Our university laboratory studies shape memory alloy as a replacement for motors in very small robots. We need a six-legged tethered walker, driven by shape memory wire alone, for research and for showing to students.

1. It walks forward and backward and turns on a flat bench. It carries no payload.
2. We need two a year. Cost matters moderately: hours of careful handwork are acceptable, expensive tooling is not.
3. Standing on all its feet, it fits within 130 mm across the legs, 115 mm along the body and 60 mm high.
4. The mass target is 30 g without the tether.
5. Each gait cycle carries it at least 40 mm forward, and a raised foot clears the bench by at least 20 mm.
6. If the power is cut at any moment, it stays standing.
7. It runs from our 5 V, 5 A bench supply and draws no more than 7 W. The tether ends in a three-way socket of 2.00 mm pitch, carrying supply, ground and one command line. There is no battery on board.
8. It walks without position sensors and without tuning of control loops.
9. Students can see how each joint moves and what pulls it.
10. It works indoors in still air at room temperature. One switch that sticks on must not burn a wire.
11. Actuator wires settle in use. Their tension must be reset from above with a small screwdriver, without taking the robot apart.
12. We have a small workshop with lathe, mill, printers, hand tools and a soldering bench. The usual outside firms supply circuit boards, sheet work, mouldings, castings and standard hardware.

The designer's answer:

**What 30 g on three feet asks**

A walker that must survive a power cut should always stand on a tripod. The middle leg of a tripod then carries half the weight. The pieces come to about 26 g, and electronics, wires and leads may add 4. I size the legs for 34 g, to be safe: 17 g, or 0.17 N, on one foot.

The foot stands 33 mm outside the lift axis. The knee also opens a little as the thigh rises, at first 0.17 degrees for each degree, which adds 0.17 × 16.8 mm. The load therefore acts at 35.9 mm and asks 6.1 N mm. Foot scrub adds an estimated 1.6.

**The circuit board is the body**

A separate frame would be easy to mount things on, but a clear plate 1.5 mm thick and as large as the board weighs 46 × 98.5 × 1.5 × 0.0012 = 8 g. That is over a quarter of the target. So a 0.5 mm FR4 board carries everything, and weighs 4.2 g itself. At 1 mm it would weigh 8.4 g.

The thin board bends a little. Between the hips, a strip one leg pitch wide carries up to 0.17 × 48 = 8 N mm from a standing leg and an estimated 16 from the swing wires above it. That bends it by 24 × 14 / (20,000 × 28.5 × 0.5³ / 12) = 0.057 rad, or about 3°, and the body sinks 1.5 mm. A raised leg lacks the 8 N mm, so its foot hangs up to 1 mm lower.

The hips stand 14 mm apart across the board and 28.5 mm apart along it. Each swings 15° either way. The middle of the swing points 10° forward on the front legs and 10° back on the rear ones, which lengthens each tripod. When neighbouring feet come closest, they are still 12 mm apart between centres.

**Enough wire for the stroke**

Nickel-titanium wire usefully shortens by 3 to 5%, and I want to stay near 3%. The hip wires act at 2.575 mm, so 30° of swing takes 1.35 mm. A wire ending where the pulley now stands, 28.8 mm from the hip, would have to shorten 4.7%. Instead each wire crosses the board, turns round a pulley and returns to a terminal. That gives 40.5 mm in free air, and 3.3%.

The lift has the same problem. From the thigh to the hip axis there are only 15 mm of free wire for a 1.21 mm stroke, or 8%. The lift wire therefore runs round a sheave on top of the hip and back out behind the thigh: 36.6 mm in air, again 3.3%.

**Strands instead of thick wire**

The lift needs 37 filaments of 0.05 mm. One wire of equal area would be 0.30 mm thick, and bending it round the sheave would strain its skin 0.30 / (2 × 2.575) = 6%. A 0.05 mm filament sees 1%. Stock 1 × 37 and 1 × 7 strands serve lift and swing.

**Swing: two wires and two stops**

Walking both ways needs a power stroke both ways, so each hip has two opposed wires. A single wire with a spring would have to fight, on every stroke, a spring strong enough to push the body.

At 0.27 N a filament, a wire gives 7 × 0.27 × 0.9 × 2.575 = 4.4 N mm, the 0.9 allowing for pulley loss. Stretching the cold opponent, the centring rubbers, friction and scrub take an estimated 3.4, and the rest is thrust.

Brass pins soldered into the board end each swing. The gait runs from stop to stop on timed heating, so it needs no sensor. The leg turns on a PTFE-coated aluminium post that its screw clamps to the board.

**Lift: rubber holds, wire raises**

Standing must cost no current. A silicone cord pulls 3.4 N from the hip link to the shin, 3.1 mm from the lift axis and 4.4 mm from the knee. That gives 3.4 × (3.1 + 0.17 × 4.4), or about 13 N mm, which presses the thigh's heel on its stop. The leg asks 7.7.

The wire works against this rubber. Its lever is shortest at the heel stop, where it gives 37 × 0.27 × 0.87 × 1.78 = 15.5 N mm. The rubber's torque grows as the leg rises, so the wire's stud sits where its lever grows too, to 2.8 mm. The wire's pull of 10 N stays between thigh and hip link, and so doesn't load the hip bearing.

**A knee without an actuator**

With a rigid knee, 30° of lift raises the foot 19.7 mm, just short of the 20 asked. Six more wires would cost mass, switches and power. A polyester cord from a nose on the hip link to a mast on the shin opens the knee 10.6° during the lift instead, and the foot rises 25.8 mm. The cord is clamped on the mast, where its length sets the foot's height.

**Hot wire, clear legs**

The links are clear polycarbonate, so that the mechanism can be seen. The strands end each stroke at an estimated 110 °C, so they touch only metal and PPSU: pulleys, sheaves and hip rollers. Lugs and tags of copper and nickel silver carry their ends.

Twelve of each link a year pay for no mould. They are milled, with inside corners that a small cutter can reach. Wheels, pins and posts are turned, and the lugs are cut from sheet, some then folded. Strand, screws, cords, inserts, solder pins and header are bought.

**Current and leads**

Ten low-side switches under the board serve six lift wires and four groups of three swing wires. Switches, controller and fuse are not modelled. Three lift wires at 1.8 A r.m.s. and 0.60 ohm take 5.8 W; leads and switches bring the draw to about 1.4 A.

The smallest fault current is that of three swing wires stuck on, 5 / (3.4 / 3) = 4.4 A, which opens a very fast 1.5 A fuse. Fine enamelled litz crosses the joints in slack loops and is laced through the board, to take the pull off its solder. The tether is tied near the centre of mass.

**Assembly and resetting**

Header, terminals and stop pins are soldered first, then pulleys and posts go on. Barrel crimps are soldered to their lugs away from the plastic. Each leg is built on the bench with its lift wire and lowered onto its post; keeper, screw and nut hold it.

The swing wires are then laid sideways into open grooves, the low ones first. Leads and rubber threads follow. Every wire ends on a slotted lug or tag that slides 0.4 mm either way under a screw reached from above.

**Check against the brief**

1. Walking and turning: to be tested. The hip has about 1 N mm left for thrust.
2. Two a year, moderate cost: no moulds are needed. Not costed.
3. Standing size: met, 114 × 98.5 × 47.7 mm, and about 102 mm long with the end legs swung fully outward.
4. Mass 30 g: not yet shown. The pieces come to about 26 g by estimate (board with fittings 11 g, six legs of 2.5 g). A 1 mm board would add 8.4 / 2 = 4.2 g, and steel screws and nuts in place of titanium 8.6 × 0.44 = 3.8 g, which would make 34 g. The electronics, with wires, cords and leads, may weigh 30 - 26 = 4 g, which has to be checked.
5. Advance and clearance: the geometry gives about 49 mm a cycle without slip, and 25.8 mm, of which the bending board may take 1 mm. To be tested with the gait.
6. Standing without power: by the sums a foot bears 37 g where 17 g is asked. The centre of mass lies only about 4.5 mm inside the tripod, and 2.9 g on the header would tip it. To be tested.
7. Supply: the three-pin, 2.00 mm header meets the interface. The draw is 7 W by estimate, with no margin. To be tested; if it is more, the lift wires' 6% duty must come down and their heating take longer.
8. No sensors: met, every stroke ends on a stop.
9. Visible working: met at close range, with clear links and open wires; the swing strands are only 0.15 mm thick.
10. Still air at room temperature: not shown, as the 18 s cycle rests on estimated cooling, which has to be timed. Stuck switch: fused. To be tested.
11. Resetting: met for access, as every wire's screw is reached from above. The lug or tag itself is slid by hand while its screw is loose. Its 0.4 mm is about 0.8% of a swing wire's 48 mm; whether that covers the settling isn't shown, and needs a run-in wire to be measured.

The price of strands is slow cooling. A cycle takes an estimated 18 s, so it walks at about 2.7 mm/s. The lift wire works at an estimated 0.26 N a filament of the 0.27 allowed. That leaves 4% on an assumed friction, so the pull must be measured on one leg before release; if it is above 0.27, the silicone cord has to be eased. The silicone cord will relax; it can lose about a fifth before its tail must be pulled again.

design.py (build123d, millimetres) builds the pieces and their assembly, and ends with product, the parts list, where each made piece names the folder of its shop programs. Its other words: bodies: what moves as one, the first standing still; joins: how the copies of a body hold; joints: a tree, each at 0 in the pose drawn; stops: copies that meet at the end of a range; couples: gears, screws, belts and cables; cables: drawn only; order: each copy with the way it comes from, and how far; show: about six seconds of the product at work; set: formed after fitting; yearly: how many are made in a year; spec: the ratings, loads, sizes and flows of such a product; drives: what moves each axis; balances: it walks, flies, swims or balances. Part 1 of 2:

FILE: design.py
"""Six-legged walker driven by shape memory wire: six clear branched legs that stand on their own circuit board."""

from math import acos, asin, atan2, cos, degrees, dist, hypot, pi, radians, sin

from build123d import *


# Axes and stance. A leg's frame has its origin where the hip axis meets the board's top, with x outward.
HIP_X, LEG_PITCH = 7, 28.5
SPLAY = 2  # as they stand, front and rear legs point this far away from the middle one
MID_SWING = 10  # and this far in the middle of their swing, which lengthens each tripod
HIP_LINK, THIGH, SHIN = 15, 18.75, 38.25
LIFT_Z = 3.2
THIGH_RISE, FOOT_LEAN = 30, 26
SWING, LIFT = 15, 30
KNEE_Z = SHIN * cos(radians(FOOT_LEAN))
FOOT_OUT = SHIN * sin(radians(FOOT_LEAN))
BOARD_Z = KNEE_Z - THIGH * sin(radians(THIGH_RISE)) - LIFT_Z

# Fits and fasteners; every screw is M1.6
FLOAT, KNEE_FLOAT = 0.15, 0.3  # end float; the knee's allows for the sheet that the shin is cut from
PLAY = 0.04  # running clearance, taken off the shaft
AXLE_D, PIN_D = 2.5, 1.5  # bores on the upright axles and on the cross pins
SCREW_D, SCREW_PITCH, SCREW_HOLE = 1.6, 0.35, 1.7
HEAD_D, HEAD_H, NUT_AF, NUT_H = 3.2, 1.3, 3.2, 1  # ISO 7045, ISO 4035
WASHER_D, WASHER_T = 3.5, 0.3  # ISO 7092
INSERT_D, INSERT_L, INSERT_HOLE = 2.6, 3, 2.55  # knurled brass insert, so that the lift wire's anchor is clamped on metal
TAKE_UP = 0.4  # each wire's slotted end slides this far either way under its screw, to set the tension
EDGE, LEAD_IN, INSIDE_R = 0.3, 0.15, 1

# Board
BOARD_W, BOARD_L, BOARD_T, BOARD_FRONT = 46, 98.5, 0.5, -47.5
SIDES = (1, -1)
FORE, AFT = ENDS = (-1, 1)  # ahead of a leg, and behind it
LEG_YS = [k * LEG_PITCH for k in (-1, 0, 1)]
ROW_YS = [k * LEG_PITCH for k in (-1.5, -0.5, 0.5, 1.5)]  # pulleys and terminals
PULLEY_X, TERMINAL_X = 18, 2.5
TERMINAL_STEP = 4.4  # between two legs, the rear one's wire has its own terminal this far ahead of the row
POST_X, POST_BEHIND, POST_H = 9, 18, 3.9
STOP_D, STOP_HOLE, STOP_L, STOP_UP = 1, 1.1, 4.5, 3.3  # soldered pins: a stop either side of each hip link
FEED_PAD, RETURN_PAD, LEAD_HOLE = (3, 4.2), (21, -10.5), 0.5  # x on the board, y from the leg
LACE_STEP = 2  # each lead is laced through a hole this far from its pad, which takes the pull off the solder
TETHER_TIE = (1.7, 7.7)  # a thread through these two holes takes the tether's pull near the centre of mass
SPARE_HOLES = [(-9, -36.5), (-6, -34), (-5, -37.5), (-2, -37), (7, -42.5), (18.5, -33.5), (-1.5, -28.5), (0.5, -28.5), (3, -28.5), (1.5, -26), (6.5, -22), (7, 9), (8, 13)]
HEADER_Y, HEADER_PITCH, HEADER_HOLE = 49, 2, 0.8  # three-way 2.00 mm pin header
HEADER_BODY, HEADER_PIN, HEADER_UP, HEADER_TAIL = 1.5, 0.5, 5.5, 2.6

# Hip link
LINK_W, LINK_BOTTOM, LINK_TOP = 4.6, 1, 5
BARREL_IN, BARREL_R, BARREL_TOP = 2.4, 1.4, 6.7
BARREL_W = 3.9  # across the saddle's groove; the swing wires pull the saddle against its inner shoulders, above and below
UNDERCUT_L = 3  # the groove runs on under the link, clear of the saddle's bends
JOURNAL_D = 3.6  # the barrel's top carries the sheave, so the lift wire's pull stays in the link and off the hip's bearing
BOSS_X, BOSS_D = 11, 5.6  # where the boss is wider than the arm its top is bevelled, clear of the lift wire
PIP_X, PIP_H = 8.3, 0.5  # guides the anchor lug
WINDOW_X, WINDOW_Z, WINDOW_L, WINDOW_H, WINDOW_R = 7.4, 3.1, 3.2, 2, 0.8
STOP_GAP = 2.2  # from the lift axis to the shoulder on which the thigh's heel and spur stop
TONGUE_W = 2.2  # runs in the thigh's slot
CORD_OFFSET, CORD_ANGLE, CORD_HOLE, NOSE_R = 5, 45, 0.6, 0.8  # the mast cord's anchor, from the lift axis
CORD_X = HIP_LINK + CORD_OFFSET * cos(radians(CORD_ANGLE))
CORD_Z = LIFT_Z + CORD_OFFSET * sin(radians(CORD_ANGLE))
NOSE_TIP = CORD_X + CORD_HOLE / 2 + 0.7
HORN_XS, HORN_Z, HORN_R, HORN_ROOT_R = (17.1, 18.7), 1.2, 0.9, 0.8  # a horn under the tongue, with an eye for each end of the lift rubber
JAM_HOLE = 0.6  # the eyes squeeze the 1 mm cord, which slides only while its tail is pulled thin
TIE_X, TIE_Z, TIE_HOLE = 3.6, 3.7, 0.8  # eye for the hip rubbers

# Thigh
THIGH_H, FORK_W, FORK_H, FORK_START = 4.2, 7, 5.2, 10.6
ROOT_SLOT, ROOT_SLOT_R, KNEE_SLOT = 6.4, 0.8, 5.4  # depths from the lift axis and from the knee; the nose runs between straight flanks only
RAMP_Z = -0.5  # from here the root slot runs out at 45 degrees, for the mast cord; the lug screw lies in the solid below
HEEL_TOP = 0.6  # the heel bears from this far below the lift axis, and the spur from this far above it
SPUR_TOP, SPUR_L = 1.7, 2  # the spur ends the lift
LUG_SCREW_X = 8.9
STUD_X, STUD_ROOM = 3.2, 1.5  # the lift wire's stud, where its lever grows as the rubber's does, and the hole that clears its riveted end

# Shin
SHIN_T, SHIN_W, KNEE_D = 3, 3.2, 8.8
SHANK_L, SHANK_LEAN, TOE_R = 33, 31.5, 1.2
MAST_L, MAST_W, MAST_LEAN, MAST_R = 13.4, 3.4, 12, 0.6
NOTCH_AT, NOTCH_R, NOTCH_DEPTH = 11.4, 1.5, 0.35
CLIP_AT = 6.1
LOOP_D, LOOP_T = 2.8, 0.4  # the mast cord, laid round the clip screw and squeezed

# Pins, axles and pulleys
PIN_HEAD_D, PIN_HEAD_H = 3, 0.4
PIN_SEAT_L, PIN_GRIP = 1, 0.01  # the seat under the head as turned; its knurl stands 0.15 over the hole
FLANGE_D, FLANGE_H = 3.6, 0.4  # foot of the hip post
POST_COAT = 0.015  # PTFE on the hip posts and pulley bushes
POST_RELIEF = 0.05  # the post is thinner inside the journal, which the lift wire's pull bends a little
STUD_D, STUD_SHANK, STUD_HOLE, STUD_HEAD_D, STUD_HEAD_H, STUD_FLOAT = 1.2, 0.8, 0.9, 2.2, 0.4, 0.1  # shoulder rivet on which the lift wire's ring swivels
PULLEY_D, PULLEY_H, PULLEY_EDGE = 5.2, 3.4, 0.25
GROOVE_W, GROOVE_FLARE = 0.5, 0.1
PULLEY_DEPTH = 0.6  # to pass over the flange a wire needs 1.5 mm more length, and its whole stroke leaves 1.35 of slack: the pulleys need no guard
SHEAVE_D, SHEAVE_H, SHEAVE_DEPTH = 5.7, 2, 0.45
ROLLER_D, ROLLER_BORE, ROLLER_TOP, ROLLER_DEPTH = 5.7, 4, 3.1, 0.35  # both swing wires leave it behind the barrel's foot
HIGH, LOW = 1, -1  # the side of its leg that a swing wire runs to; wires that cross are never of one level
ROLLER_GROOVES = {HIGH: 2.45, LOW: 1.5}
TWIN_H = PULLEY_H / 2  # between two legs the wires run opposite ways, so each has a pulley of its own
TERMINAL_D, TERMINAL_H, SPIGOT_D, SPIGOT_L, TERMINAL_HOLE = 3.2, 1.4, 2.5, 1.1, 2.6

# Sheet lugs and the wires' crimps
COPPER_T, BEND_R, LUG_PLAY = 0.3, 0.3, 0.05
LUG_T, ANCHOR_T = 0.4, 0.5  # the thigh lug and the anchor lug, which take the lift wire's pull
SADDLE_W, SADDLE_TOP, SADDLE_HOLE, EYE_Z, EYE_D = 2.4, 4.8, 2.8, 3.8, 0.9
LUG_H, LUG_R, LUG_EYE_X, LUG_EYE_D = 3.4, 0.5, 5.6, 0.7
CLIP_H, CLIP_WING = 2.9, 3.2
KEEPER_D, KEEPER_W, KEEPER_DROP, KEEPER_GAP = 4.4, 1.6, 1.8, 0.2  # its tab hangs this close to the sheave's rim
CRIMP_L, CRIMP_W, CRIMP_T, MOUTH_FLARE, MOUTH_L = 1.6, 0.9, 0.6, 0.3, 0.6
LIFT_CRIMP_L, LIFT_CRIMP_W = 2.4, 1  # barrel crimp on the lift wire's fixed end
RING_D, RING_T, RING_BARREL_T = 2.4, 0.4, 0.7  # ring crimp on its moving end
TAG_W, TAG_TAIL, EAR_W = 3.2, 4, 1.4
SWING_CRIMP_X = 0.4  # where a swing wire leaves its crimp on the saddle
ANCHOR_CRIMP_X = 21.6  # the same for the lift wire's fixed end
ARM_Y, ARM_W, ARM_ROOT = 3.3, 1.5, (9.2, 11.8)  # the anchor lug's arm carries it there, behind the thigh, so that the wire is long enough in free air
FEED_SLEEVE, RETURN_SLEEVE = (-0.8, 4.3), (LUG_EYE_X, -2.2)  # mouths of the leads' sleeves

# Actuator wires, cords and leads
WIRE_D, OHMS_A_MM, VOLTS = 0.05, 0.5, 5
WIRE_PULL, WIRE_PEAK, JOINT_SPEED = 0.27, 0.35, 60  # newtons a filament at 138 and 172 MPa; degrees a second
PULLEY_YIELD, SHEAVE_YIELD = 0.9, 0.87  # of a wire's pull, what its pulley or sheave passes on
SWING_STRANDS, LIFT_STRANDS = 7, 37  # filaments in a stock 1 x 7 and 1 x 37 strand
SWING_WIRE_D, LIFT_WIRE_D = 3 * WIRE_D, 7 * WIRE_D
SWING_PULSE, SINKING = 1.5, 1  # seconds
CORD_D, THREAD_D, LEAD_D = 0.5, 0.6, 0.25
RUBBER_D, BIGHT_L, RUBBER_TAIL = 0.7, 1.5, 3  # the lift rubber as stretched
CURL_R, CURL_TURNS = 1, 1.75  # the return lead's curl under the thigh
WINDING_R, WINDING_AT, CORD_TAIL, LEAD_LOOP = 2.2, 10.5, 4.5, 4.5

PULLEY_RUN, ROLLER_RUN = [(d + SWING_WIRE_D) / 2 - depth for d, depth in ((PULLEY_D, PULLEY_DEPTH), (ROLLER_D, ROLLER_DEPTH))]
SHEAVE_RUN, SHEAVE_Z = (SHEAVE_D + LIFT_WIRE_D) / 2 - SHEAVE_DEPTH, LINK_TOP + SHEAVE_H / 2
SADDLE_BOTTOM = LINK_BOTTOM - COPPER_T
SADDLE_FACE = BARREL_W / 2 + LUG_PLAY + COPPER_T
REBATE_TOP = ROLLER_TOP + FLOAT
SADDLE_GROOVE = SADDLE_W + LUG_PLAY
LUG_FACE = LINK_W / 2 + LUG_T
RING_REACH = RING_D / 2 + CRIMP_L
HIP_POST_H = LINK_TOP + SHEAVE_H + FLOAT
BUSH_H = PULLEY_H + FLOAT

HIPS = [(side * HIP_X, y) for side in SIDES for y in LEG_YS]
PULLEYS = [(side * PULLEY_X, y) for side in SIDES for y in ROW_YS]
CORNERS = [(x, y) for x, y in PULLEYS if abs(y) > LEG_PITCH]
TWINS = [place for place in PULLEYS if place not in CORNERS]
POSTS = [(side * POST_X, y + POST_BEHIND) for side in SIDES for y in LEG_YS]
FEED_PADS = [(side * FEED_PAD[0], y + FEED_PAD[1]) for side in SIDES for y in LEG_YS]
RETURN_PADS = [(side * RETURN_PAD[0], y + RETURN_PAD[1]) for side in SIDES for y in LEG_YS]
RETURN_LACES = (-LACE_STEP, LACE_STEP, LACE_STEP)  # a front leg swings over the place behind its pad
SMALL_HOLES = [*SPARE_HOLES, *[(x, y + LACE_STEP) for x, y in FEED_PADS], *[(x, y + step) for (x, y), step in zip(RETURN_PADS, 2 * RETURN_LACES)],
               *[(side * TETHER_TIE[0], TETHER_TIE[1]) for side in SIDES]]
HEADER_PINS = [(k * HEADER_PITCH, HEADER_Y) for k in (-1, 0, 1)]

UP = (Align.CENTER, Align.CENTER, Align.MIN)
DOWN = (Align.CENTER, Align.CENTER, Align.MAX)


def polar(radius, angle, centre=(0, 0)):
    return centre[0] + radius * cos(radians(angle)), centre[1] + radius * sin(radians(angle))


def turned(point, angle, centre=(0, 0)):
    """A point of a link that stands at that angle, with its origin at centre."""
    return polar(hypot(*point), degrees(atan2(point[1], point[0])) + angle, centre)


def bearing(a, b):
    return degrees(atan2(b[1] - a[1], b[0] - a[0]))


def both_faces(x, width, z=0):
    """The two mouths of a cross hole."""
    return [Pos(x, side * width / 2, z) * Rot(-90 * side, 0, 0) for side in SIDES]


class Leg:
    """The frames of one leg's links; base is square to the board. front is the sign of the leg's own y that faces the robot's front."""

    def __init__(self, side, row):
        self.side, self.row, self.front = side, row, -side
        self.number = 3 * SIDES.index(side) + row + 1
        self.name = f"{('right', 'left')[side < 0]} {('front', 'middle', 'rear')[row]}"
        self.base = Pos(side * HIP_X, LEG_YS[row], BOARD_Z) * Rot(0, 0, 90 - 90 * side)
        self.hip = self.base * Rot(0, 0, side * (row - 1) * SPLAY)
        self.swing = {end: (1 - row) * (MID_SWING - SPLAY) - end * SWING for end in ENDS}  # forward from where it stands, to each stop
        self.thigh = self.hip * Pos(HIP_LINK, 0, LIFT_Z) * Rot(0, -THIGH_RISE, 0)
        self.shin = self.thigh * Pos(THIGH, 0, 0) * Rot(0, THIGH_RISE, 0)
        self.mast = self.shin * Rot(0, -MAST_LEAN, 0)
        self.facing = Rot(-90 * self.front, 0, 0)


def serves_two(leg, end):
    return 0 <= leg.row + end <= 2


def terminal_at(leg, end):
    """A swing wire's terminal, on the board's other half, from its leg's hip, with y toward that end."""
    return -TERMINAL_X - HIP_X, LEG_PITCH / 2 + TERMINAL_STEP * (end == FORE and serves_two(leg, end))


def stop_at(leg, end):
    """The pin that the link's boss meets at that end of its swing."""
    return tuple((leg.hip * Rot(0, 0, leg.front * leg.swing[end]) * Pos(BOSS_X, end * leg.side * (BOSS_D + STOP_D) / 2)).position)[:2]


LEGS = [Leg(side, row) for side in SIDES for row in range(3)]
SWING_WIRES = [(leg, end) for end in ENDS for leg in LEGS]
TERMINALS = [(-leg.side * TERMINAL_X, LEG_YS[leg.row] + end * terminal_at(leg, end)[1]) for leg, end in SWING_WIRES]
STOPS = [stop_at(leg, end) for leg, end in SWING_WIRES]


def make_board():
    with BuildPart() as board:
        with BuildSketch():
            with Locations((0, BOARD_FRONT + BOARD_L / 2)):
                Rectangle(BOARD_W, BOARD_L)
            for places, d in ((HIPS + PULLEYS + POSTS, SCREW_HOLE), (TERMINALS, TERMINAL_HOLE), (STOPS, STOP_HOLE),
                              (FEED_PADS + RETURN_PADS + SMALL_HOLES, LEAD_HOLE), (HEADER_PINS, HEADER_HOLE)):
                with Locations(*places):
                    Circle(d / 2, mode=Mode.SUBTRACT)
        extrude(amount=BOARD_T)
    return board.part


def hip_plan(foot=False):
    """The hip link from above, as far as the thigh's stop. At its foot the barrel's back is round, inside the roller."""
    with BuildSketch() as plan:
        if foot:
            Circle(BARREL_W / 2)
        else:
            RectangleRounded(2 * BARREL_IN, LINK_W, BARREL_R)
        Rectangle(BOSS_X, LINK_W, align=(Align.MIN, Align.CENTER))
        with Locations((BOSS_X, 0)):
            Circle(BOSS_D / 2)
        fillet(plan.vertices().filter_by_position(Axis.X, WINDOW_X, BOSS_X), 2 * INSIDE_R)
        with Locations((HIP_LINK - STOP_GAP, 0)):
            Rectangle(BOSS_D, 2 * BOSS_D, align=(Align.MIN, Align.CENTER), mode=Mode.SUBTRACT)
    return plan.sketch


def tongue_outline():
    """The tongue from the side: a nose that anchors the mast cord, and under it the horn for the lift rubber, which swings clear over the board."""
    throat, nose = (HORN_XS[0], HORN_Z + HORN_R), (NOSE_TIP - NOSE_R, CORD_Z - NOSE_R)
    under = bearing(nose, throat) + degrees(acos(NOSE_R / dist(nose, throat)))
    with BuildSketch() as tongue:
        with BuildLine():
            top = Polyline((nose[0], CORD_Z), (CORD_X - NOSE_R, CORD_Z), (HIP_LINK, LINK_TOP), (HIP_LINK - STOP_GAP, LINK_TOP), (HIP_LINK - STOP_GAP, LINK_BOTTOM),
                           (HORN_XS[0], LINK_BOTTOM), throat, polar(NOSE_R, under, nose))
            RadiusArc(top @ 1, top @ 0, -NOSE_R)
        make_face()
        with Locations((sum(HORN_XS) / 2, HORN_Z)):
            SlotCenterToCenter(HORN_XS[1] - HORN_XS[0], 2 * HORN_R)
        for corner, radius in (((HIP_LINK, LINK_TOP), 2 * INSIDE_R), ((HORN_XS[0] - HORN_R, LINK_BOTTOM), HORN_ROOT_R), (throat, HORN_ROOT_R)):
            fillet(tongue.vertices().sort_by_distance((*corner, 0))[0], radius)
    return tongue.sketch


def make_hip_link():
    foot, plan, tongue = hip_plan(foot=True), hip_plan(), tongue_outline()
    with BuildPart() as link:
        with BuildSketch(Plane.XY.offset(LINK_BOTTOM)):
            add(foot)
        extrude(amount=REBATE_TOP - LINK_BOTTOM)
        with BuildSketch(Plane.XY.offset(REBATE_TOP)):
            add(plan)
        extrude(amount=LINK_TOP - REBATE_TOP)
        with Locations((0, 0, SADDLE_BOTTOM)):
            Cylinder(BARREL_W / 2, COPPER_T, align=UP)
            Box(UNDERCUT_L, LINK_W, COPPER_T + FLOAT, align=(Align.MIN, Align.CENTER, Align.MIN), mode=Mode.SUBTRACT)
        with Locations(*[(0, side * (BARREL_W + LINK_W) / 2) for side in SIDES]):
            Box(SADDLE_GROOVE, LINK_W, LINK_TOP, align=(Align.MIN, Align.CENTER, Align.MIN), mode=Mode.SUBTRACT)
        with BuildSketch(Plane.YZ.offset(WINDOW_X)):
            with Locations(*[(side * (LINK_W / 2 + INSIDE_R), LINK_TOP) for side in SIDES]):
                RegularPolygon(INSIDE_R, 4)
        extrude(amount=HIP_LINK - WINDOW_X, mode=Mode.SUBTRACT)
        with Locations((0, 0, LINK_TOP)):
            Cylinder((JOURNAL_D - PLAY) / 2, BARREL_TOP - LINK_TOP, align=UP)
        with Locations((PIP_X, 0, LINK_TOP)):
            Cylinder(SCREW_D / 2, PIP_H, align=UP)
        with BuildSketch(Plane.XZ):
            add(tongue)
        extrude(amount=TONGUE_W / 2, both=True)
        with BuildSketch():
            with Locations(*[(HORN_XS[1] + HORN_R, side * TONGUE_W / 2) for side in SIDES]):
                RegularPolygon(EDGE, 4)
        extrude(amount=CORD_Z, mode=Mode.SUBTRACT)
        with BuildSketch(Plane.XZ):
            with Locations((WINDOW_X, WINDOW_Z)):
                RectangleRounded(WINDOW_L, WINDOW_H, WINDOW_R)
            with Locations((TIE_X, TIE_Z)):
                Circle(TIE_HOLE / 2)
        extrude(amount=BOSS_D, both=True, mode=Mode.SUBTRACT)
        with Locations((0, 0, BARREL_TOP), Location((0, 0, SADDLE_BOTTOM), (180, 0, 0))):
            CounterSinkHole(AXLE_D / 2, AXLE_D / 2 + LEAD_IN, counter_sink_angle=90)
        with Locations(*both_faces(HIP_LINK, TONGUE_W, LIFT_Z)):
            CounterSinkHole(PIN_D / 2, PIN_D / 2 + LEAD_IN, counter_sink_angle=90)
        with Locations(*[mouth for x in HORN_XS for mouth in both_faces(x, TONGUE_W, HORN_Z)]):
            CounterSinkHole(JAM_HOLE / 2, JAM_HOLE / 2 + LEAD_IN, counter_sink_angle=90)
        with Locations((BOSS_X, 0, LINK_TOP)):
            Hole(INSERT_HOLE / 2)
        with Locations((CORD_X, 0, CORD_Z)):
            CounterSinkHole(CORD_HOLE / 2, CORD_HOLE / 2 + LEAD_IN, CORD_Z - LIFT_Z, counter_sink_angle=90)
    return link.part


def root_outline():
    """The thigh's narrow part from the side, with the heel and the spur that stop on the hip link."""
    r = THIGH_H / 2
    heel = [turned(p, -THIGH_RISE) for p in ((0, -r), (-STOP_GAP, -r), (-STOP_GAP, -HEEL_TOP), (-r, 0))]
    spur = [turned(p, -THIGH_RISE - LIFT) for p in ((-r, 0), (-STOP_GAP, HEEL_TOP), (-STOP_GAP, SPUR_TOP))]
    with BuildSketch() as root:
        with BuildLine():
            Polyline(*spur, (SPUR_L, r), (FORK_START, r), (FORK_START, -r), (0, -r))
            RadiusArc((0, -r), heel[0], r)
            Polyline(*heel)
            RadiusArc(heel[-1], spur[0], r)
        make_face()
        fillet(root.vertices().sort_by_distance((*heel[1], 0))[0], EDGE)
    return root.sketch


def fork_outline():
    with BuildSketch() as fork:
        with Locations((FORK_START, 0)):
            Rectangle(THIGH - FORK_START, FORK_H, align=(Align.MIN, Align.CENTER))
        with Locations((THIGH, 0)):
            Circle(FORK_H / 2)
        chamfer(fork.vertices().group_by(Axis.X)[0], (FORK_H - THIGH_H) / 2)
    return fork.sketch


def make_thigh():
    root, fork = root_outline(), fork_outline()
    root_slot, knee_slot = TONGUE_W + FLOAT, SHIN_T + KNEE_FLOAT
    with BuildPart() as thigh:
        with BuildSketch(Plane.XZ):
            add(root)
        extrude(amount=LINK_W / 2, both=True)
        with BuildSketch(Plane.XZ):
            add(fork)
        extrude(amount=FORK_W / 2, both=True)
        chamfer([edge for k in (0, -1) for edge in thigh.faces().sort_by(Axis.Y)[k].edges()], EDGE)
        with BuildSketch():
            RectangleRounded(2 * ROOT_SLOT, root_slot, ROOT_SLOT_R)
            with Locations((THIGH, 0)):
                RectangleRounded(2 * KNEE_SLOT, knee_slot, INSIDE_R)
        extrude(amount=FORK_H, both=True, mode=Mode.SUBTRACT)
        with BuildSketch(Plane.XY.offset(RAMP_Z)):
            RectangleRounded(2 * ROOT_SLOT, root_slot, ROOT_SLOT_R)
        extrude(amount=FORK_H, dir=(1, 0, 1), mode=Mode.SUBTRACT)
        with Locations(*both_faces(0, LINK_W), *both_faces(THIGH, FORK_W)):
            CounterSinkHole(PIN_D / 2, PIN_D / 2 + LEAD_IN, counter_sink_angle=90)
        with Locations(both_faces(LUG_SCREW_X, LINK_W)[0]):
            Hole(SCREW_D / 2)
        with Locations(both_faces(STUD_X, LINK_W)[0]):
            Hole(STUD_ROOM / 2)
    return thigh.part


def shin_outline():
    """Mast, knee boss, shank and toe, as they stand."""
    ankle, toe = polar(SHANK_L, SHANK_LEAN - 90), (FOOT_OUT, TOE_R - KNEE_Z)
    flanks = [bearing(ankle, toe) + side * degrees(acos((SHIN_W / 2 - TOE_R) / dist(ankle, toe))) for side in SIDES]
    with BuildSketch() as shin:
        with Locations(Rot(0, 0, MAST_LEAN)):
            with Locations((0, MAST_L / 2)):
                RectangleRounded(MAST_W, MAST_L, MAST_R)
            with Locations(*[(side * (MAST_W / 2 + NOTCH_R - NOTCH_DEPTH), NOTCH_AT) for side in SIDES]):
                Circle(NOTCH_R, mode=Mode.SUBTRACT)
        Circle(KNEE_D / 2)
        with Locations(polar(SHANK_L / 2, SHANK_LEAN - 90)):
            SlotCenterToCenter(SHANK_L, SHIN_W, rotation=SHANK_LEAN - 90)
        with BuildLine():
            flank = Polyline(polar(TOE_R, flanks[0], toe), *[polar(SHIN_W / 2, angle, ankle) for angle in flanks], polar(TOE_R, flanks[1], toe))
            ThreePointArc(flank @ 1, (FOOT_OUT, -KNEE_Z), flank @ 0)
        make_face()
        fillet([v for v in shin.vertices() if abs(hypot(v.X, v.Y) - KNEE_D / 2) < 0.01 and abs(v.Y) > SHIN_W / 2], INSIDE_R)
        fillet(shin.vertices().sort_by_distance((ankle[0] - SHIN_W / 2, ankle[1], 0))[0], 2 * INSIDE_R)
    return shin.sketch


def make_shin():
    outline = shin_outline()
    with BuildPart() as shin:
        with BuildSketch(Plane.XZ):
            add(outline)
        extrude(amount=SHIN_T / 2, both=True)
        chamfer(shin.faces().filter_by(Axis.Y).edges(), EDGE)
        with Locations(*both_faces(0, SHIN_T)):
            CounterSinkHole(PIN_D / 2, PIN_D / 2 + LEAD_IN, counter_sink_angle=90)
        with Locations(Rot(0, -MAST_LEAN, 0) * Pos(0, 0, CLIP_AT) * Rot(0, 90, 0)):
            Cylinder(SCREW_D / 2, 2 * MAST_W, mode=Mode.SUBTRACT)
    return shin.part


def revolved(profile):
    """A turned piece from its half section, (radius, z) round from the bottom."""
    with BuildPart() as piece:
        with BuildSketch(Plane.XZ):
            with BuildLine():
                Polyline(*profile, close=True)
            make_face()
        revolve(axis=Axis.Z)
    return piece.part


def pin_profile(length):
    """Headed cross pin: knurled and tight in the near cheek, free in the link between the cheeks, where it runs in PTFE paste."""
    run, seat, head = (PIN_D - PLAY) / 2, (PIN_D + PIN_GRIP) / 2, PIN_HEAD_D / 2
    return [(0, -length), (run - EDGE, -length), (run, EDGE - length), (run, -PIN_SEAT_L - LEAD_IN), (seat, -PIN_SEAT_L), (seat, 0),
            (head, 0), (head, PIN_HEAD_H - LEAD_IN), (head - LEAD_IN, PIN_HEAD_H), (0, PIN_HEAD_H)]


def make_lift_pin():
    return revolved(pin_profile(LINK_W))


def make_knee_pin():
    return revolved(pin_profile(FORK_W))


def stud_profile(riveted=True):
    """Shoulder rivet, from the lug's face: the ring turns on its shoulder in PTFE paste, and its end is headed over behind the lug."""
    run, shank, head, neck = (STUD_D - PLAY) / 2, STUD_SHANK / 2, STUD_HEAD_D / 2, RING_T + STUD_FLOAT
    end = -LUG_T - STUD_HEAD_H * (1 if riveted else (run / shank) ** 2)
    tail = [(run, end), (run, -LUG_T), (shank, -LUG_T)] if riveted else [(shank, end)]
    return [(0, end), *tail, (shank, 0), (run, 0), (run, neck), (head, neck), (head, neck + STUD_HEAD_H), (0, neck + STUD_HEAD_H)]


def make_wire_stud():
    return revolved(stud_profile())


def bush_profile(height, hip=False):
    """Axle bush that its screw clamps endwise, so that what turns on it stays free"""
    bore, r = SCREW_HOLE / 2, (AXLE_D - PLAY) / 2 - POST_COAT
    top = r - POST_RELIEF * hip
    foot = [(FLANGE_D / 2, 0), (FLANGE_D / 2, FLANGE_H), (r, FLANGE_H), (r, LINK_TOP), (top, LINK_TOP + EDGE)] if hip else [(r, 0)]
    return [(bore, 0), *foot, (top, height - LEAD_IN), (top - LEAD_IN / 2, height), (bore, height)]


def make_hip_post():
    return revolved(bush_profile(HIP_POST_H, hip=True))


def make_pulley_bush():
    return revolved(bush_profile(BUSH_H))


def groove_section(d, depth):
    """A wire groove with flared sides, about its middle."""
    with BuildSketch() as groove:
        Polygon((d / 2 - depth, -GROOVE_W / 2), (d / 2, -GROOVE_W / 2 - GROOVE_FLARE), (d / 2, GROOVE_W / 2 + GROOVE_FLARE), (d / 2 - depth, GROOVE_W / 2), align=None)
    return groove.sketch


def grooved_wheel(d, height, bore=AXLE_D, depth=PULLEY_DEPTH, edge=0):
    groove = groove_section(d, depth)
    with BuildPart() as wheel:
        Cylinder(d / 2, height, align=UP)
        if edge:
            chamfer(wheel.edges().group_by(Axis.Z)[-1], edge)
        with BuildSketch(Plane.XZ):
            with Locations((0, height / 2)):
                add(groove)
        revolve(axis=Axis.Z, mode=Mode.SUBTRACT)
        with Locations((0, 0, height)):
            CounterSinkHole(bore / 2, bore / 2 + LEAD_IN, counter_sink_angle=90)
    return wheel.part


def make_corner_pulley():
    return grooved_wheel(PULLEY_D, PULLEY_H, edge=PULLEY_EDGE)


def make_twin_pulley():
    return grooved_wheel(PULLEY_D, TWIN_H)


def make_sheave():
    return grooved_wheel(SHEAVE_D, SHEAVE_H, JOURNAL_D, SHEAVE_DEPTH)


def make_hip_roller():
    """Half a grooved drum, whose two ends bear on the saddle. Its floor is the hip's thrust washer, and clears the post."""
    groove, height = groove_section(ROLLER_D, ROLLER_DEPTH), ROLLER_TOP - FLANGE_H
    with BuildPart() as roller:
        Cylinder(ROLLER_D / 2, height, align=UP)
        with BuildSketch(Plane.XZ):
            with Locations(*[(0, z - FLANGE_H) for z in ROLLER_GROOVES.values()]):
                add(groove)
        revolve(axis=Axis.Z, mode=Mode.SUBTRACT)
        with BuildSketch(Plane.XY.offset(SADDLE_BOTTOM - FLANGE_H)):
            Circle(ROLLER_BORE / 2)
            Rectangle(ROLLER_D, 2 * ROLLER_D, align=(Align.MIN, Align.CENTER))
        extrude(amount=height, mode=Mode.SUBTRACT)
        Hole(SADDLE_HOLE / 2)
    return roller.part


def make_terminal():
    with BuildPart() as terminal:
        Cylinder(TERMINAL_D / 2, TERMINAL_H, align=UP)
        Cylinder(SPIGOT_D / 2, SPIGOT_L, align=DOWN)
        chamfer(terminal.edges().group_by(Axis.Z)[0], LEAD_IN)
        Hole(SCREW_D / 2)
    return terminal.part


def copper_u(inside, depth, width):
    """A strip bent to a U that opens downward, with the back of its web at z = 0."""
    with BuildPart() as strip:
        with BuildSketch(Plane.YZ):
            RectangleRounded(inside + 2 * COPPER_T, 4 * depth, BEND_R + COPPER_T, align=(Align.CENTER, Align.MAX))
            with Locations((0, -COPPER_T)):
                RectangleRounded(inside, 4 * depth, BEND_R, align=(Align.CENTER, Align.MAX), mode=Mode.SUBTRACT)
            Rectangle(2 * inside, depth + COPPER_T, align=(Align.CENTER, Align.MAX), mode=Mode.INTERSECT)
        extrude(amount=width / 2, both=True)
        fillet(strip.edges().filter_by(Axis.Y).group_by(Axis.Z)[0], LUG_R)
    return strip.part


def make_saddle():
    """The leg's positive terminal. The barrel stands in it, and its notch clears the hip post."""
    blank = copper_u(BARREL_W + 2 * LUG_PLAY, SADDLE_TOP - LINK_BOTTOM, SADDLE_W)
    with BuildPart() as saddle:
        add(blank)
        with Locations((-SADDLE_W / 2, 0)):
            Hole(SADDLE_HOLE / 2)
        with Locations(Pos(0, 0, SADDLE_BOTTOM - EYE_Z) * Rot(90, 0, 0)):
            Hole(EYE_D / 2)
    return saddle.part


def make_mast_clip():
    """Its screw squeezes the cord's loop against the mast; its wings keep it from turning."""
    blank = copper_u(SHIN_T + KNEE_FLOAT, CLIP_WING, CLIP_H)
    with BuildPart() as clip:
        add(blank)
        Hole(SCREW_HOLE / 2)
    return clip.part


def make_keeper():
    """A washer under the hip screw, with a tab that shuts the sheave's groove."""
    blank = copper_u(SHEAVE_D + 2 * KEEPER_GAP, KEEPER_DROP, KEEPER_W)
    with BuildPart() as keeper:
        add(blank)
        split(bisect_by=Plane.XZ, keep=Keep.BOTTOM)
        Cylinder(KEEPER_D / 2, COPPER_T, align=DOWN)
        Hole(SCREW_HOLE / 2)
    return keeper.part


def ring(d, bore, height, align=UP):
    with BuildPart() as piece:
        Cylinder(d / 2, height, align=align)
        Hole(bore / 2)
    return piece.part


def make_cord_loop():
    return ring(LOOP_D, SCREW_D, LOOP_T)


def make_washer():
    return ring(WASHER_D, SCREW_HOLE, WASHER_T)


def make_insert():
    return ring(INSERT_D, SCREW_D, INSERT_L, DOWN)


def make_stop_pin():
    with BuildPart() as pin:
        Cylinder(STOP_D / 2, STOP_L, align=DOWN)
        chamfer(pin.edges().filter_by(GeomType.CIRCLE), LEAD_IN)
    return pin.part


def make_rubber_loop():
    """The lift rubber's bight round the shin; its two sides run on toward -x."""
    half = (SHIN_T + RUBBER_D) / 2
    with BuildPart() as loop:
        with BuildLine() as way:
            FilletPolyline((-BIGHT_L, half), (0, half), (0, -half), (-BIGHT_L, -half), radius=EDGE + RUBBER_D / 2)
        with BuildSketch(Plane.YZ.offset(-BIGHT_L)):
            with Locations((half, 0)):
                Circle(RUBBER_D / 2)
        sweep(path=way.line)
    return loop.part


def make_thigh_lug():
    """Carries the lift wire's stud. Its ring takes the pull on the lift pin's head, which lies flush, and the screw holds it flat."""
    with BuildPart() as lug:
        with BuildSketch() as outline:
            RectangleRounded(FORK_START - LUG_PLAY, LUG_H, LUG_R, align=(Align.MIN, Align.CENTER))
            Circle(THIGH_H / 2)
            Circle(PIN_HEAD_D / 2 + LUG_PLAY, mode=Mode.SUBTRACT)
            for x, d in ((STUD_X, STUD_HOLE), (LUG_EYE_X, LUG_EYE_D), (LUG_SCREW_X, SCREW_HOLE)):
                with Locations((x, 0)):
                    Circle(d / 2, mode=Mode.SUBTRACT)
        extrude(amount=LUG_T / 2, both=True)
    return lug.part


def make_anchor_lug():
    """Carries the lift wire's fixed end on its arm. Its closed slot slides under the anchor screw and on the link's pip, which keeps the screw from turning it."""
    (root_in, root_out), inner, outer, tip = ARM_ROOT, ARM_Y - ARM_W / 2, ARM_Y + ARM_W / 2, ANCHOR_CRIMP_X + LIFT_CRIMP_L
    with BuildPart() as lug:
        with BuildSketch() as outline:
            with BuildLine():
                FilletPolyline((root_in, 0), (root_in, outer), (tip, outer), (tip, inner), (root_out, inner), (root_out, 0), radius=EDGE, close=True)
            make_face()
            with Locations(((PIP_X + BOSS_X) / 2, 0)):
                SlotCenterToCenter(BOSS_X - PIP_X + 2 * TAKE_UP, TAG_W)
                SlotCenterToCenter(BOSS_X - PIP_X + 2 * TAKE_UP, SCREW_HOLE, mode=Mode.SUBTRACT)
        extrude(amount=ANCHOR_T / 2, both=True)
    return lug.part


def make_swing_wire_tag():
    """Carries a swing wire's fixed end on its tail. Its closed slot slides under the terminal's screw."""
    with BuildPart() as tag:
        with BuildSketch():
            SlotCenterToCenter(2 * TAKE_UP, TAG_W)
            RectangleRounded(TAG_TAIL, EAR_W, EDGE, align=(Align.MIN, Align.CENTER))
            SlotCenterToCenter(2 * TAKE_UP, SCREW_HOLE, mode=Mode.SUBTRACT)
        extrude(amount=COPPER_T / 2, both=True)
    return tag.part


def make_crimp(length=CRIMP_L, width=CRIMP_W, thickness=CRIMP_T, wire=SWING_WIRE_D):
    """Flattened barrel crimp; the wire leaves its bell mouth at the origin, toward +x."""
    with BuildPart() as crimp:
        with BuildSketch(Plane.YZ):
            RectangleRounded(thickness, width, CRIMP_T / 4)
        extrude(amount=-length)
        with Locations(Rot(0, 90, 0)):
            Cone(wire / 2, (wire + MOUTH_FLARE) / 2, MOUTH_L, align=DOWN, mode=Mode.SUBTRACT)
    return crimp.part


def make_ring_crimp():
    """Ring crimp that swivels about the origin, so that the wire, toward +x, always leaves it straight."""
    barrel = make_crimp(CRIMP_L, RING_BARREL_T, LIFT_CRIMP_W, LIFT_WIRE_D)
    with BuildPart() as crimp:
        with BuildSketch():
            Circle(RING_D / 2)
            Rectangle(RING_D / 2, LIFT_CRIMP_W, align=(Align.MIN, Align.CENTER))
            Circle(STUD_D / 2, mode=Mode.SUBTRACT)
        extrude(amount=RING_T)
        with Locations((RING_REACH, 0, RING_BARREL_T / 2)):
            add(barrel)
    return crimp.part


def make_lead_sleeve():
    """Takes a lead's bending off its solder; the lead enters at the origin, from +x."""
    with BuildPart() as sleeve:
        with BuildSketch(Plane.YZ):
            RectangleRounded(CRIMP_T, CRIMP_W, CRIMP_T / 4)
            Circle(LEAD_D / 2, mode=Mode.SUBTRACT)
        extrude(amount=-CRIMP_L)
    return sleeve.part


def make_header():
    with BuildPart() as header:
        Box(3 * HEADER_PITCH, HEADER_PITCH, HEADER_BODY, align=UP)
        chamfer(header.edges().filter_by(Axis.Z), EDGE)
        with GridLocations(HEADER_PITCH, 0, 3, 1):
            Box(HEADER_PIN - PIN_GRIP, HEADER_PIN - PIN_GRIP, HEADER_BODY, align=UP, mode=Mode.SUBTRACT)
    return header.part


def make_header_pin():
    with BuildPart() as pin:
        with Locations((0, 0, -HEADER_TAIL)):
            Box(HEADER_PIN, HEADER_PIN, HEADER_TAIL + HEADER_UP, align=UP)
        chamfer(pin.edges().filter_by(Plane.XY), LEAD_IN)
    return pin.part


def make_screw(length):
    """ISO 7045 pan head with a cross recess."""
    with BuildPart() as screw:
        Cylinder(HEAD_D / 2, HEAD_H, align=UP)
        fillet(screw.edges().group_by(Axis.Z)[-1], HEAD_H / 2)
        Cylinder(SCREW_D / 2, length, align=DOWN)
        chamfer(screw.edges().group_by(Axis.Z)[0], SCREW_PITCH / 2)
        with Locations((0, 0, HEAD_H)):
            with PolarLocations(0, 2, angular_range=180):
                Box(SCREW_D, SCREW_D / 4, HEAD_H * 0.6, align=DOWN, mode=Mode.SUBTRACT)
    return screw.part


def make_nut():
    with BuildPart() as nut:
        with BuildSketch():
            RegularPolygon(NUT_AF / 2, 6, major_radius=False)
            Circle(SCREW_D / 2, mode=Mode.SUBTRACT)
        extrude(amount=NUT_H)
    return nut.part


def tag_turn(terminal):
    """The way in which a swing wire leaves its terminal for the pulley's far side."""
    return bearing(terminal, PULLEY_AT) % 360 - degrees(asin(PULLEY_RUN / dist(terminal, PULLEY_AT)))


def swing_length(terminal):
    """A swing wire between its crimps, with the hip square to the board."""
    spans = (dist(terminal, PULLEY_AT) ** 2 - PULLEY_RUN ** 2) ** 0.5 - TAG_TAIL + dist(polar(PULLEY_RUN, SPAN + 90, PULLEY_AT), polar(ROLLER_RUN, SPAN + 90)) + SWING_CRIMP_X
    return spans + PULLEY_RUN * radians(180 + SPAN - tag_turn(terminal)) + ROLLER_RUN * radians(180 - SPAN)


def lift_end(lift):
    """The lift wire's stud in the leg's plane."""
    return polar(STUD_X, THIGH_RISE + lift, (HIP_LINK, LIFT_Z))


def lift_way(lift):
    """The way in which the ring points from its stud, at the sheave."""
    return bearing(lift_end(lift), (0, SHEAVE_Z))


def mast_tip(lift, knee):
    """Where the cord meets the mast, in the leg's plane."""
    return turned((-WINDING_R, WINDING_AT), MAST_LEAN + lift + knee, polar(THIGH, THIGH_RISE + lift, (HIP_LINK, LIFT_Z)))


def lever(axis, a, b):
    """The arm about an axis of a pull along the line from a to b."""
    return abs(dist(axis, a) * sin(radians(bearing(axis, a) - bearing(a, b))))


# Only a wire's free spans are counted on to shorten, for the grooves keep the rest cool. Each swing wire crosses the board to the pulley on its other side.
PULLEY_AT = (-PULLEY_X - HIP_X, LEG_PITCH / 2)
SPAN = bearing((0, 0), PULLEY_AT) - degrees(asin((ROLLER_RUN - PULLEY_RUN) / hypot(*PULLEY_AT)))  # a swing wire's way from the roller to its pulley
SWING_LENGTH = swing_length(terminal_at(LEGS[0], FORE)) + ROLLER_RUN * radians(SWING)  # cold, with the hip on the far stop; its stroke of 1.35 is 3.3% of the 40.5 in air
LIFT_LENGTH = dist(lift_end(0), (0, SHEAVE_Z)) - RING_REACH + pi * SHEAVE_RUN + ANCHOR_CRIMP_X  # cold, with the thigh on its heel; its stroke of 1.21 is 3.3% of the 36.6 in air
SWING_OHMS, LIFT_OHMS = OHMS_A_MM * SWING_LENGTH / SWING_STRANDS, OHMS_A_MM * LIFT_LENGTH / LIFT_STRANDS

# The lift rubber runs from the horn to the hollow between the knee boss and the shank, in the leg's plane.
HOLLOW = polar(KNEE_D / 2 + INSIDE_R, SHANK_LEAN - 90 + degrees(asin((SHIN_W / 2 + INSIDE_R) / (KNEE_D / 2 + INSIDE_R))), polar(THIGH, THIGH_RISE, (HIP_LINK, LIFT_Z)))
RUBBER_RISE = bearing((sum(HORN_XS) / 2, HORN_Z), HOLLOW)


def bight_place(leg):
    return leg.hip * Pos(HOLLOW[0], 0, HOLLOW[1]) * Rot(0, -RUBBER_RISE, 0) * Pos(RUBBER_D / 2 - INSIDE_R, 0, 0)


def tag_place(leg, end):
    """A swing wire's tag on its terminal. Where the wire runs to the lower of two pulleys, the tag lies face down."""
    out, (x, y) = end * leg.side, terminal_at(leg, end)
    return leg.base * Pos(x, out * y, TERMINAL_H + COPPER_T / 2) * Rot(0, 0, out * tag_turn((x, y))) * Rot(180 * (out == LOW and serves_two(leg, end)), 0, 0)


def swing_anchor_place(leg, end):
    return tag_place(leg, end) * Pos(TAG_TAIL, 0, (COPPER_T + CRIMP_T) / 2) * Rot(90, 0, 0)


def swing_crimp_place(leg, end):
    """On the saddle's far wing, in line with the wire as it leaves the roller."""
    return leg.hip * Pos(SWING_CRIMP_X, -end * leg.side * (SADDLE_FACE + CRIMP_T / 2), ROLLER_GROOVES[end * leg.side]) * Rot(0, 0, 180)


def anchor_crimp_place(leg):
    return leg.hip * Pos(ANCHOR_CRIMP_X, -leg.front * ARM_Y, LINK_TOP + ANCHOR_T + LIFT_CRIMP_W / 2) * Rot(0, 0, 180)


def ring_place(leg):
    x, z = lift_end(0)
    return leg.hip * Pos(x, leg.front * (LUG_FACE + STUD_FLOAT / 2), z) * Rot(0, -lift_way(0), 0) * leg.facing


def feed_sleeve_place(leg):
    return leg.hip * Pos(FEED_SLEEVE[0], -leg.front * (SADDLE_FACE + CRIMP_T / 2), FEED_SLEEVE[1]) * Rot(0, 180, 0)


def return_sleeve_place(leg):
    return leg.thigh * Pos(RETURN_SLEEVE[0], leg.front * (LUG_FACE + CRIMP_T / 2), RETURN_SLEEVE[1]) * Rot(0, 90, 0)


def run(body, frame, point, way):
    """A cable's point and direction, given in a link's frame."""
    at = (frame * Pos(*point)).position
    return [body, list(at), list(((frame * Pos(*point) * Pos(*way)).position - at).normalized())]


def toward(a, b):
    return Vector(b) - Vector(a)


def wrap(centre, radius, start, end, z, hand=1, climb=0):
    """Points and directions round a pulley, from one angle to another; hand = -1 mirrors y."""
    steps, sense, points = round(abs(end - start) / 60), (1 if end > start else -1), []
    for k in range(steps + 1):
        angle = start + (end - start) * k / steps
        (x, y), (dx, dy) = polar(radius, angle, centre), polar(1, angle + 90 * sense)
        points.append(((x, hand * y, z + climb * k / steps), (dx, hand * dy, 0)))
    return points


def swing_wire(leg, end):
    """From its terminal round the pulley, across the board, and round the back of the hip's roller to the saddle's far wing."""
    hip, out = f"{leg.name} hip", end * leg.side
    groove = PULLEY_H / 2 + out * TWIN_H / 2 * serves_two(leg, end)
    pulley = wrap(PULLEY_AT, PULLEY_RUN, tag_turn(terminal_at(leg, end)) - 90, SPAN + 90, groove, out)
    meets, *roller = wrap((0, 0), ROLLER_RUN, SPAN + 90, 270, ROLLER_GROOVES[out], out)
    return [run("board", swing_anchor_place(leg, end), (0, 0, 0), (1, 0, 0)), *[run("board", leg.base, *p) for p in (*pulley, meets)],
            *[run(hip, leg.hip, *p) for p in roller], run(hip, swing_crimp_place(leg, end), (0, 0, 0), (-1, 0, 0))]


def lift_wire(leg):
    """From the ring on the thigh over the lift axis, level round the sheave on the barrel, and out again behind the thigh to the anchor."""
    hip = f"{leg.name} hip"
    return [run(f"{leg.name} ring", ring_place(leg), (RING_REACH, 0, RING_BARREL_T / 2), (1, 0, 0)),
            *[run(hip, leg.hip, *p) for p in wrap((0, 0), SHEAVE_RUN, 90, 270, SHEAVE_Z, leg.front)], run(hip, anchor_crimp_place(leg), (0, 0, 0), (-1, 0, 0))]


def mast_cord(leg):
    """Melted to a bead under the hip link's nose, up through the thigh's slot, round the mast's notches and down to the clip, where its length
    sets the foot's height. From the clip its end comes back, and is wound on and tied off with a tail."""
    hip, thigh, shin = [f"{leg.name} {link}" for link in ("hip", "thigh", "shin")]
    (x, z), anchor = mast_tip(0, 0), Vector(CORD_X, 0, CORD_Z)
    span = toward(anchor, (x, 0, z))
    turns = lambda start, stop, level: [run(shin, leg.mast, *p) for p in wrap((0, 0), WINDING_R, start, stop, WINDING_AT + level * CORD_D, climb=CORD_D)]
    clip = lambda way: run(shin, leg.mast, (-(MAST_W + LOOP_T) / 2, -way * CORD_D, CLIP_AT + LOOP_D / 2), (0, 0, way))
    return [[run(hip, leg.hip, anchor - Vector(0, 0, 3 * NOSE_R), (0, 0, 1)), run(hip, leg.hip, anchor, span.normalized() + Vector(0, 0, 1)),
             run(thigh, leg.hip, anchor + span / 5, span), run(shin, leg.hip, anchor + span - span.normalized() * CORD_D, span), *turns(180, 480, 1)[1:], clip(-1)],
            [clip(1), *turns(240, 630, 2), run(shin, leg.mast, (CORD_TAIL, -WINDING_R, WINDING_AT + 3 * CORD_D), (1, 0, 0))]]


def lift_rubber(leg):
    """A silicone cord round the shank, with each end jammed in an eye of the horn; it is tightened or eased by its hanging tail. It folds the shin
    against the mast cord and holds the thigh on its heel, so the robot stands without current."""
    (inner, outer), flank = HORN_XS, (TONGUE_W + RUBBER_D) / 2
    on_horn = lambda x, y, z, dx, dy, dz: run(f"{leg.name} hip", leg.hip, (x, leg.front * y, HORN_Z + z), (dx, leg.front * dy, dz))
    eye = lambda x: [on_horn(x, side * (TONGUE_W / 2 - LEAD_IN), 0, 0, 1, 0) for side in (-1, 1)]
    span = lambda x, side, way: on_horn(x + RUBBER_D, side * flank, polar(RUBBER_D, RUBBER_RISE)[1], way * cos(radians(RUBBER_RISE)), 0, way * sin(radians(RUBBER_RISE)))
    bight = lambda side: run(f"{leg.name} shin", bight_place(leg), (-BIGHT_L, side * leg.front * (SHIN_T + RUBBER_D) / 2, 0), (side, 0, 0))
    return [[on_horn(inner, -flank - RUBBER_D, 0, 0, 1, 0), *eye(inner), span(inner, 1, 1), bight(1)],
            [bight(-1), span(outer, -1, -1), *eye(outer), on_horn(outer + EDGE, flank, -RUBBER_D, 1, 0, -4), on_horn(outer + RUBBER_D, flank, -RUBBER_TAIL, 0, 0, -1)]]


def hip_rubbers(leg):
    """Two threads from the post behind the leg, one to each side of the hip axis and both above the swing wires: the outer goes through the window, the inner round
    the barrel, and they are knotted at the arm's eye. They bring a free hip to the middle of its swing; a cold swing wire is stretched again by its heated opponent"""
    hip, back, z = f"{leg.name} hip", -leg.front, POST_H - THREAD_D / 2
    post, radius = (POST_X - HIP_X, POST_BEHIND), (SCREW_D + THREAD_D) / 2
    on_hip = lambda x, y, dx, dy, z=TIE_Z: run(hip, leg.hip, (x, back * y, z), (dx, back * dy, 0))
    inside, corner, face = -BARREL_IN - THREAD_D / 2, LINK_W / 2 - BARREL_R, (LINK_W + THREAD_D) / 2
    jamb, height = WINDOW_X - (WINDOW_L - THREAD_D) / 2, WINDOW_Z + WINDOW_H / 2 - WINDOW_R
    outer = [run("board", leg.base, (post[0] - CORD_TAIL, back * (post[1] + radius), z), (1, 0, 0)), *[run("board", leg.base, *p) for p in wrap(post, radius, 90, 15, z, back)],
             on_hip(jamb, face, 1, -5, height), on_hip(jamb, -LINK_W / 2, 0, -1, height), on_hip(jamb - THREAD_D, -face, -1, 0, height), on_hip(TIE_X + THREAD_D, -face, -1, 0)]
    inner = [*[run("board", leg.base, *p) for p in wrap(post, radius, -90, 165, z - THREAD_D, back)], on_hip(inside, corner, -1, -5), on_hip(inside, -corner, 0, -1),
             on_hip(BARREL_R - BARREL_IN, -face, 1, 0), on_hip(TIE_X - THREAD_D, -face, 1, 0), on_hip(TIE_X, -BARREL_W / 2, 0, 1), on_hip(TIE_X, face, 0, 1)]
    return [outer, inner]

def leads(leg):
    """Enamelled litz, 15 x 0.05, in slack loops: the wire rail to the saddle's rear eye and on to the anchor lug, and from the ring crimp, past its swivel,
    to the thigh lug's eye and back to its switch. The curl makes the return lead half as long again as the farthest reach of its hip."""
    hip, thigh, back = f"{leg.name} hip", f"{leg.name} thigh", -leg.front
    on_board = lambda pad, dx, dy, z, way: run("board", leg.base, (pad[0] - HIP_X + dx, back * (pad[1] + dy), z), way)
    laced = lambda pad, step: [on_board(pad, 0, 0, -BOARD_T, (0, 0, -1)), on_board(pad, 0, step, -BOARD_T, (0, 0, 1)), on_board(pad, 0, step, 0, (0, 0, 1))]
    sleeved = lambda body, place: [run(body, place, (x, 0, 0), (-1, 0, 0)) for x in (0, -CRIMP_L)]
    on_flank = lambda x, z, way: run(hip, leg.hip, (x, back * (SADDLE_FACE + LEAD_D / 2), z), way)
    on_lug = lambda x, y, z, dx, dy, dz: run(thigh, leg.thigh, (x, leg.front * (LUG_FACE + y), z), (dx, leg.front * dy, dz))
    eye, step = on_flank(SADDLE_W / 2, EYE_Z + EYE_D / 2, (1, 0, 0)), RETURN_LACES[leg.row]
    feed = [*laced(FEED_PAD, LACE_STEP), on_board(FEED_PAD, 0, 0, LEAD_LOOP, (0, -2 * back, 1)), *sleeved(hip, feed_sleeve_place(leg)), eye]
    bridge = [eye, on_flank(TIE_X, SADDLE_TOP - LEAD_D, (1, 0, 0)), run(hip, leg.hip, (ARM_ROOT[0] + EDGE, back * ARM_Y, LINK_TOP - LEAD_D / 2), (1, 0, 0))]
    curl = wrap((RETURN_SLEEVE[0] + CURL_R, RETURN_SLEEVE[1] - 2 * CURL_R), CURL_R, 180 + 360 * CURL_TURNS, 180, CRIMP_T / 2 + CURL_R, climb=-CURL_R)
    home = [*laced(RETURN_PAD, step), on_board(RETURN_PAD, LEAD_LOOP / 2, step, LINK_BOTTOM + EDGE, (1, 0, 0)),
            *[on_lug(x, y, z, dx, 0, dz) for (x, z, y), (dx, dz, _) in curl], *sleeved(thigh, return_sleeve_place(leg)), on_lug(LUG_EYE_X, 0, 0, 0, -1, 1)]
    bow = [on_lug(LUG_EYE_X, 0, 0, 0, 1, 1), on_lug(STUD_X + CURL_R, CURL_R, 2 * CURL_R, -2, 0, 1),
           run(f"{leg.name} ring", ring_place(leg), (RING_REACH - CRIMP_L / 2, 0, RING_BARREL_T), (0, -leg.front, -1))]
    return [feed, bridge, home, bow]


if __name__ == "__main__":
    hip_link, thigh, shin, saddle, mast_clip, thigh_lug = make_hip_link(), make_thigh(), make_shin(), make_saddle(), make_mast_clip(), make_thigh_lug()
    lift_pin, knee_pin, hip_post, hip_roller, terminal = make_lift_pin(), make_knee_pin(), make_hip_post(), make_hip_roller(), make_terminal()
    corner_pulley, twin_pulley, sheave, pulley_bush, keeper = make_corner_pulley(), make_twin_pulley(), make_sheave(), make_pulley_bush(), make_keeper()
    lift_anchor, ring_crimp, wire_stud = make_crimp(LIFT_CRIMP_L, LIFT_CRIMP_W, LIFT_CRIMP_W, LIFT_WIRE_D), make_ring_crimp(), make_wire_stud()
    crimp, tag, anchor_lug, lead_sleeve, header_pin = make_crimp(), make_swing_wire_tag(), make_anchor_lug(), make_lead_sleeve(), make_header_pin()
    rubber_loop, cord_loop, washer, insert, stop_pin = make_rubber_loop(), make_cord_loop(), make_washer(), make_insert(), make_stop_pin()
    screw, nut = {length: make_screw(length) for length in (3, 4, 6, 10)}, make_nut()
    on_mast = Pos(-MAST_W / 2, 0, CLIP_AT) * Rot(0, -90, 0)
    assembly = Compound(children=[
        Pos(0, 0, BOARD_Z - BOARD_T) * make_board(),  # Board-1
        Pos(0, HEADER_Y, BOARD_Z) * make_header(),  # Header-1
        *[Pos(x, y, BOARD_Z) * header_pin for x, y in HEADER_PINS],  # Header pin
        *[Pos(x, y, BOARD_Z + STOP_UP) * stop_pin for x, y in STOPS],  # Stop pin
        *[Pos(x, y, BOARD_Z) * terminal for x, y in TERMINALS],  # Terminal
        *[Pos(x, y, BOARD_Z + TERMINAL_H + COPPER_T) * washer for x, y in TERMINALS],  # Terminal washer
        *[Pos(x, y, BOARD_Z + TERMINAL_H + COPPER_T + WASHER_T) * screw[3] for x, y in TERMINALS],  # Terminal screw
        *[Pos(x, y, BOARD_Z) * pulley_bush for x, y in PULLEYS],  # Pulley bush
        *[Pos(x, y, BOARD_Z) * corner_pulley for x, y in CORNERS],  # Corner pulley
        *[Pos(x, y, BOARD_Z + z) * twin_pulley for z in (0, TWIN_H) for x, y in TWINS],  # Twin pulley
        *[Pos(x, y, BOARD_Z + z) * screw[6] for places, z in ((PULLEYS, BUSH_H), (POSTS, POST_H)) for x, y in places],  # Post screw
        *[Pos(x, y, BOARD_Z - BOARD_T - NUT_H) * nut for x, y in PULLEYS + POSTS],  # Nut
        *[Pos(x, y, BOARD_Z) * nut for x, y in POSTS],  # Post nut
        *[Pos(x, y, BOARD_Z - BOARD_T - NUT_H) * nut for x, y in HIPS],  # Hip nut
        *[leg.hip * hip_post for leg in LEGS],  # Hip post
        *[leg.hip * Pos(0, 0, HIP_POST_H + COPPER_T) * Rot(0, 0, 90) * keeper for leg in LEGS],  # Keeper
        *[leg.hip * Pos(0, 0, HIP_POST_H + COPPER_T) * screw[10] for leg in LEGS],  # Hip screw
        *[leg.hip * hip_link for leg in LEGS],  # Hip link
        *[leg.hip * Pos(0, 0, FLANGE_H) * hip_roller for leg in LEGS],  # Hip roller
        *[leg.hip * Pos(SADDLE_W / 2, 0, SADDLE_BOTTOM) * Rot(180, 0, 0) * saddle for leg in LEGS],  # Saddle
        *[leg.hip * Pos(0, 0, LINK_TOP) * sheave for leg in LEGS],  # Sheave
        *[leg.hip * Pos(BOSS_X, 0, LINK_TOP) * insert for leg in LEGS],  # Insert
        *[leg.hip * Pos(0, 0, LINK_TOP + ANCHOR_T / 2) * Rot(90 + 90 * leg.front, 0, 0) * anchor_lug for leg in LEGS],  # Anchor lug
        *[leg.hip * Pos(BOSS_X, 0, LINK_TOP + ANCHOR_T) * screw[3] for leg in LEGS],  # Anchor screw
        *[leg.thigh * thigh for leg in LEGS],  # Thigh
        *[leg.thigh * leg.facing * Pos(0, 0, LINK_W / 2) * lift_pin for leg in LEGS],  # Lift pin
        *[leg.thigh * leg.facing * Pos(THIGH, 0, FORK_W / 2) * knee_pin for leg in LEGS],  # Knee pin
        *[leg.thigh * Pos(0, leg.front * (LUG_FACE - LUG_T / 2), 0) * Rot(90, 0, 0) * thigh_lug for leg in LEGS],  # Thigh lug
        *[leg.thigh * leg.facing * Pos(STUD_X, 0, LUG_FACE) * wire_stud for leg in LEGS],  # Wire stud
        *[leg.thigh * leg.facing * Pos(LUG_SCREW_X, 0, LUG_FACE) * screw[3] for leg in LEGS],  # Lug screw
        *[leg.shin * shin for leg in LEGS],  # Shin
        *[bight_place(leg) * rubber_loop for leg in LEGS],  # Rubber loop
        *[leg.mast * on_mast * cord_loop for leg in LEGS],  # Cord loop
        *[leg.mast * on_mast * Pos(0, 0, LOOP_T + COPPER_T) * mast_clip for leg in LEGS],  # Mast clip
        *[leg.mast * on_mast * Pos(0, 0, LOOP_T + COPPER_T) * screw[4] for leg in LEGS],  # Clip screw
        *[tag_place(leg, end) * tag for leg, end in SWING_WIRES],  # Swing wire tag
        *[swing_anchor_place(leg, end) * crimp for leg, end in SWING_WIRES],  # Swing wire anchor
        *[swing_crimp_place(leg, end) * crimp for leg, end in SWING_WIRES],  # Swing wire crimp
        *[anchor_crimp_place(leg) * lift_anchor for leg in LEGS],  # Lift wire anchor
        *[ring_place(leg) * ring_crimp for leg in LEGS],  # Lift wire crimp
        *[place(leg) * lead_sleeve for place in (feed_sleeve_place, return_sleeve_place) for leg in LEGS],  # Lead sleeve
    ])

# The cord keeps its length, so the knee opens as the thigh rises: at 0.2 of its rate at first and 0.5 at last, taken as even
KNEE = min((k / 10 for k in range(10 * LIFT)), key=lambda knee: abs(dist(mast_tip(LIFT, knee), (CORD_X, CORD_Z)) - dist(mast_tip(0, 0), (CORD_X, CORD_Z))))
LIFT_ARM = lever((HIP_LINK, LIFT_Z), lift_end(0), (0, SHEAVE_Z))  # the lift is rated where its lever is shortest
SWIVEL = lift_way(LIFT) - lift_way(0) - LIFT  # the ring's turn on its stud over the whole lift
SWING_WIRE, LIFT_WIRE = [f"shape memory actuator strand, nickel-titanium 90 C, 1 x {count} x {WIRE_D} mm, {length} between {ends}" for count, length, ends in (
    (SWING_STRANDS, f"cut to its place, about {SWING_LENGTH:.0f} mm", "two barrel crimps"), (LIFT_STRANDS, f"{LIFT_LENGTH:.1f} mm", "a barrel crimp and a ring crimp"))]
HEADER = "pin header 1 x 3, 2.00 mm pitch, 3 A"
TRIPODS = [[leg for leg in LEGS if (leg.row + (leg.side > 0)) % 2 == k] for k in (0, 1)]


def copies(name, places):
    return [f"{name}-{n + 1}" for n in range(len(places))]


def second(name, leg):
    """Of two copies on a leg: the one for the aft swing wire or stop, or the sleeve on the thigh."""
    return f"{name}-{leg.number + len(LEGS)}"


def put(names, frame=Location(), way=(0, 0, 1), travel=12):
    return {"put": names, "from": run("", frame, (0, 0, 0), way)[2], "travel": travel}
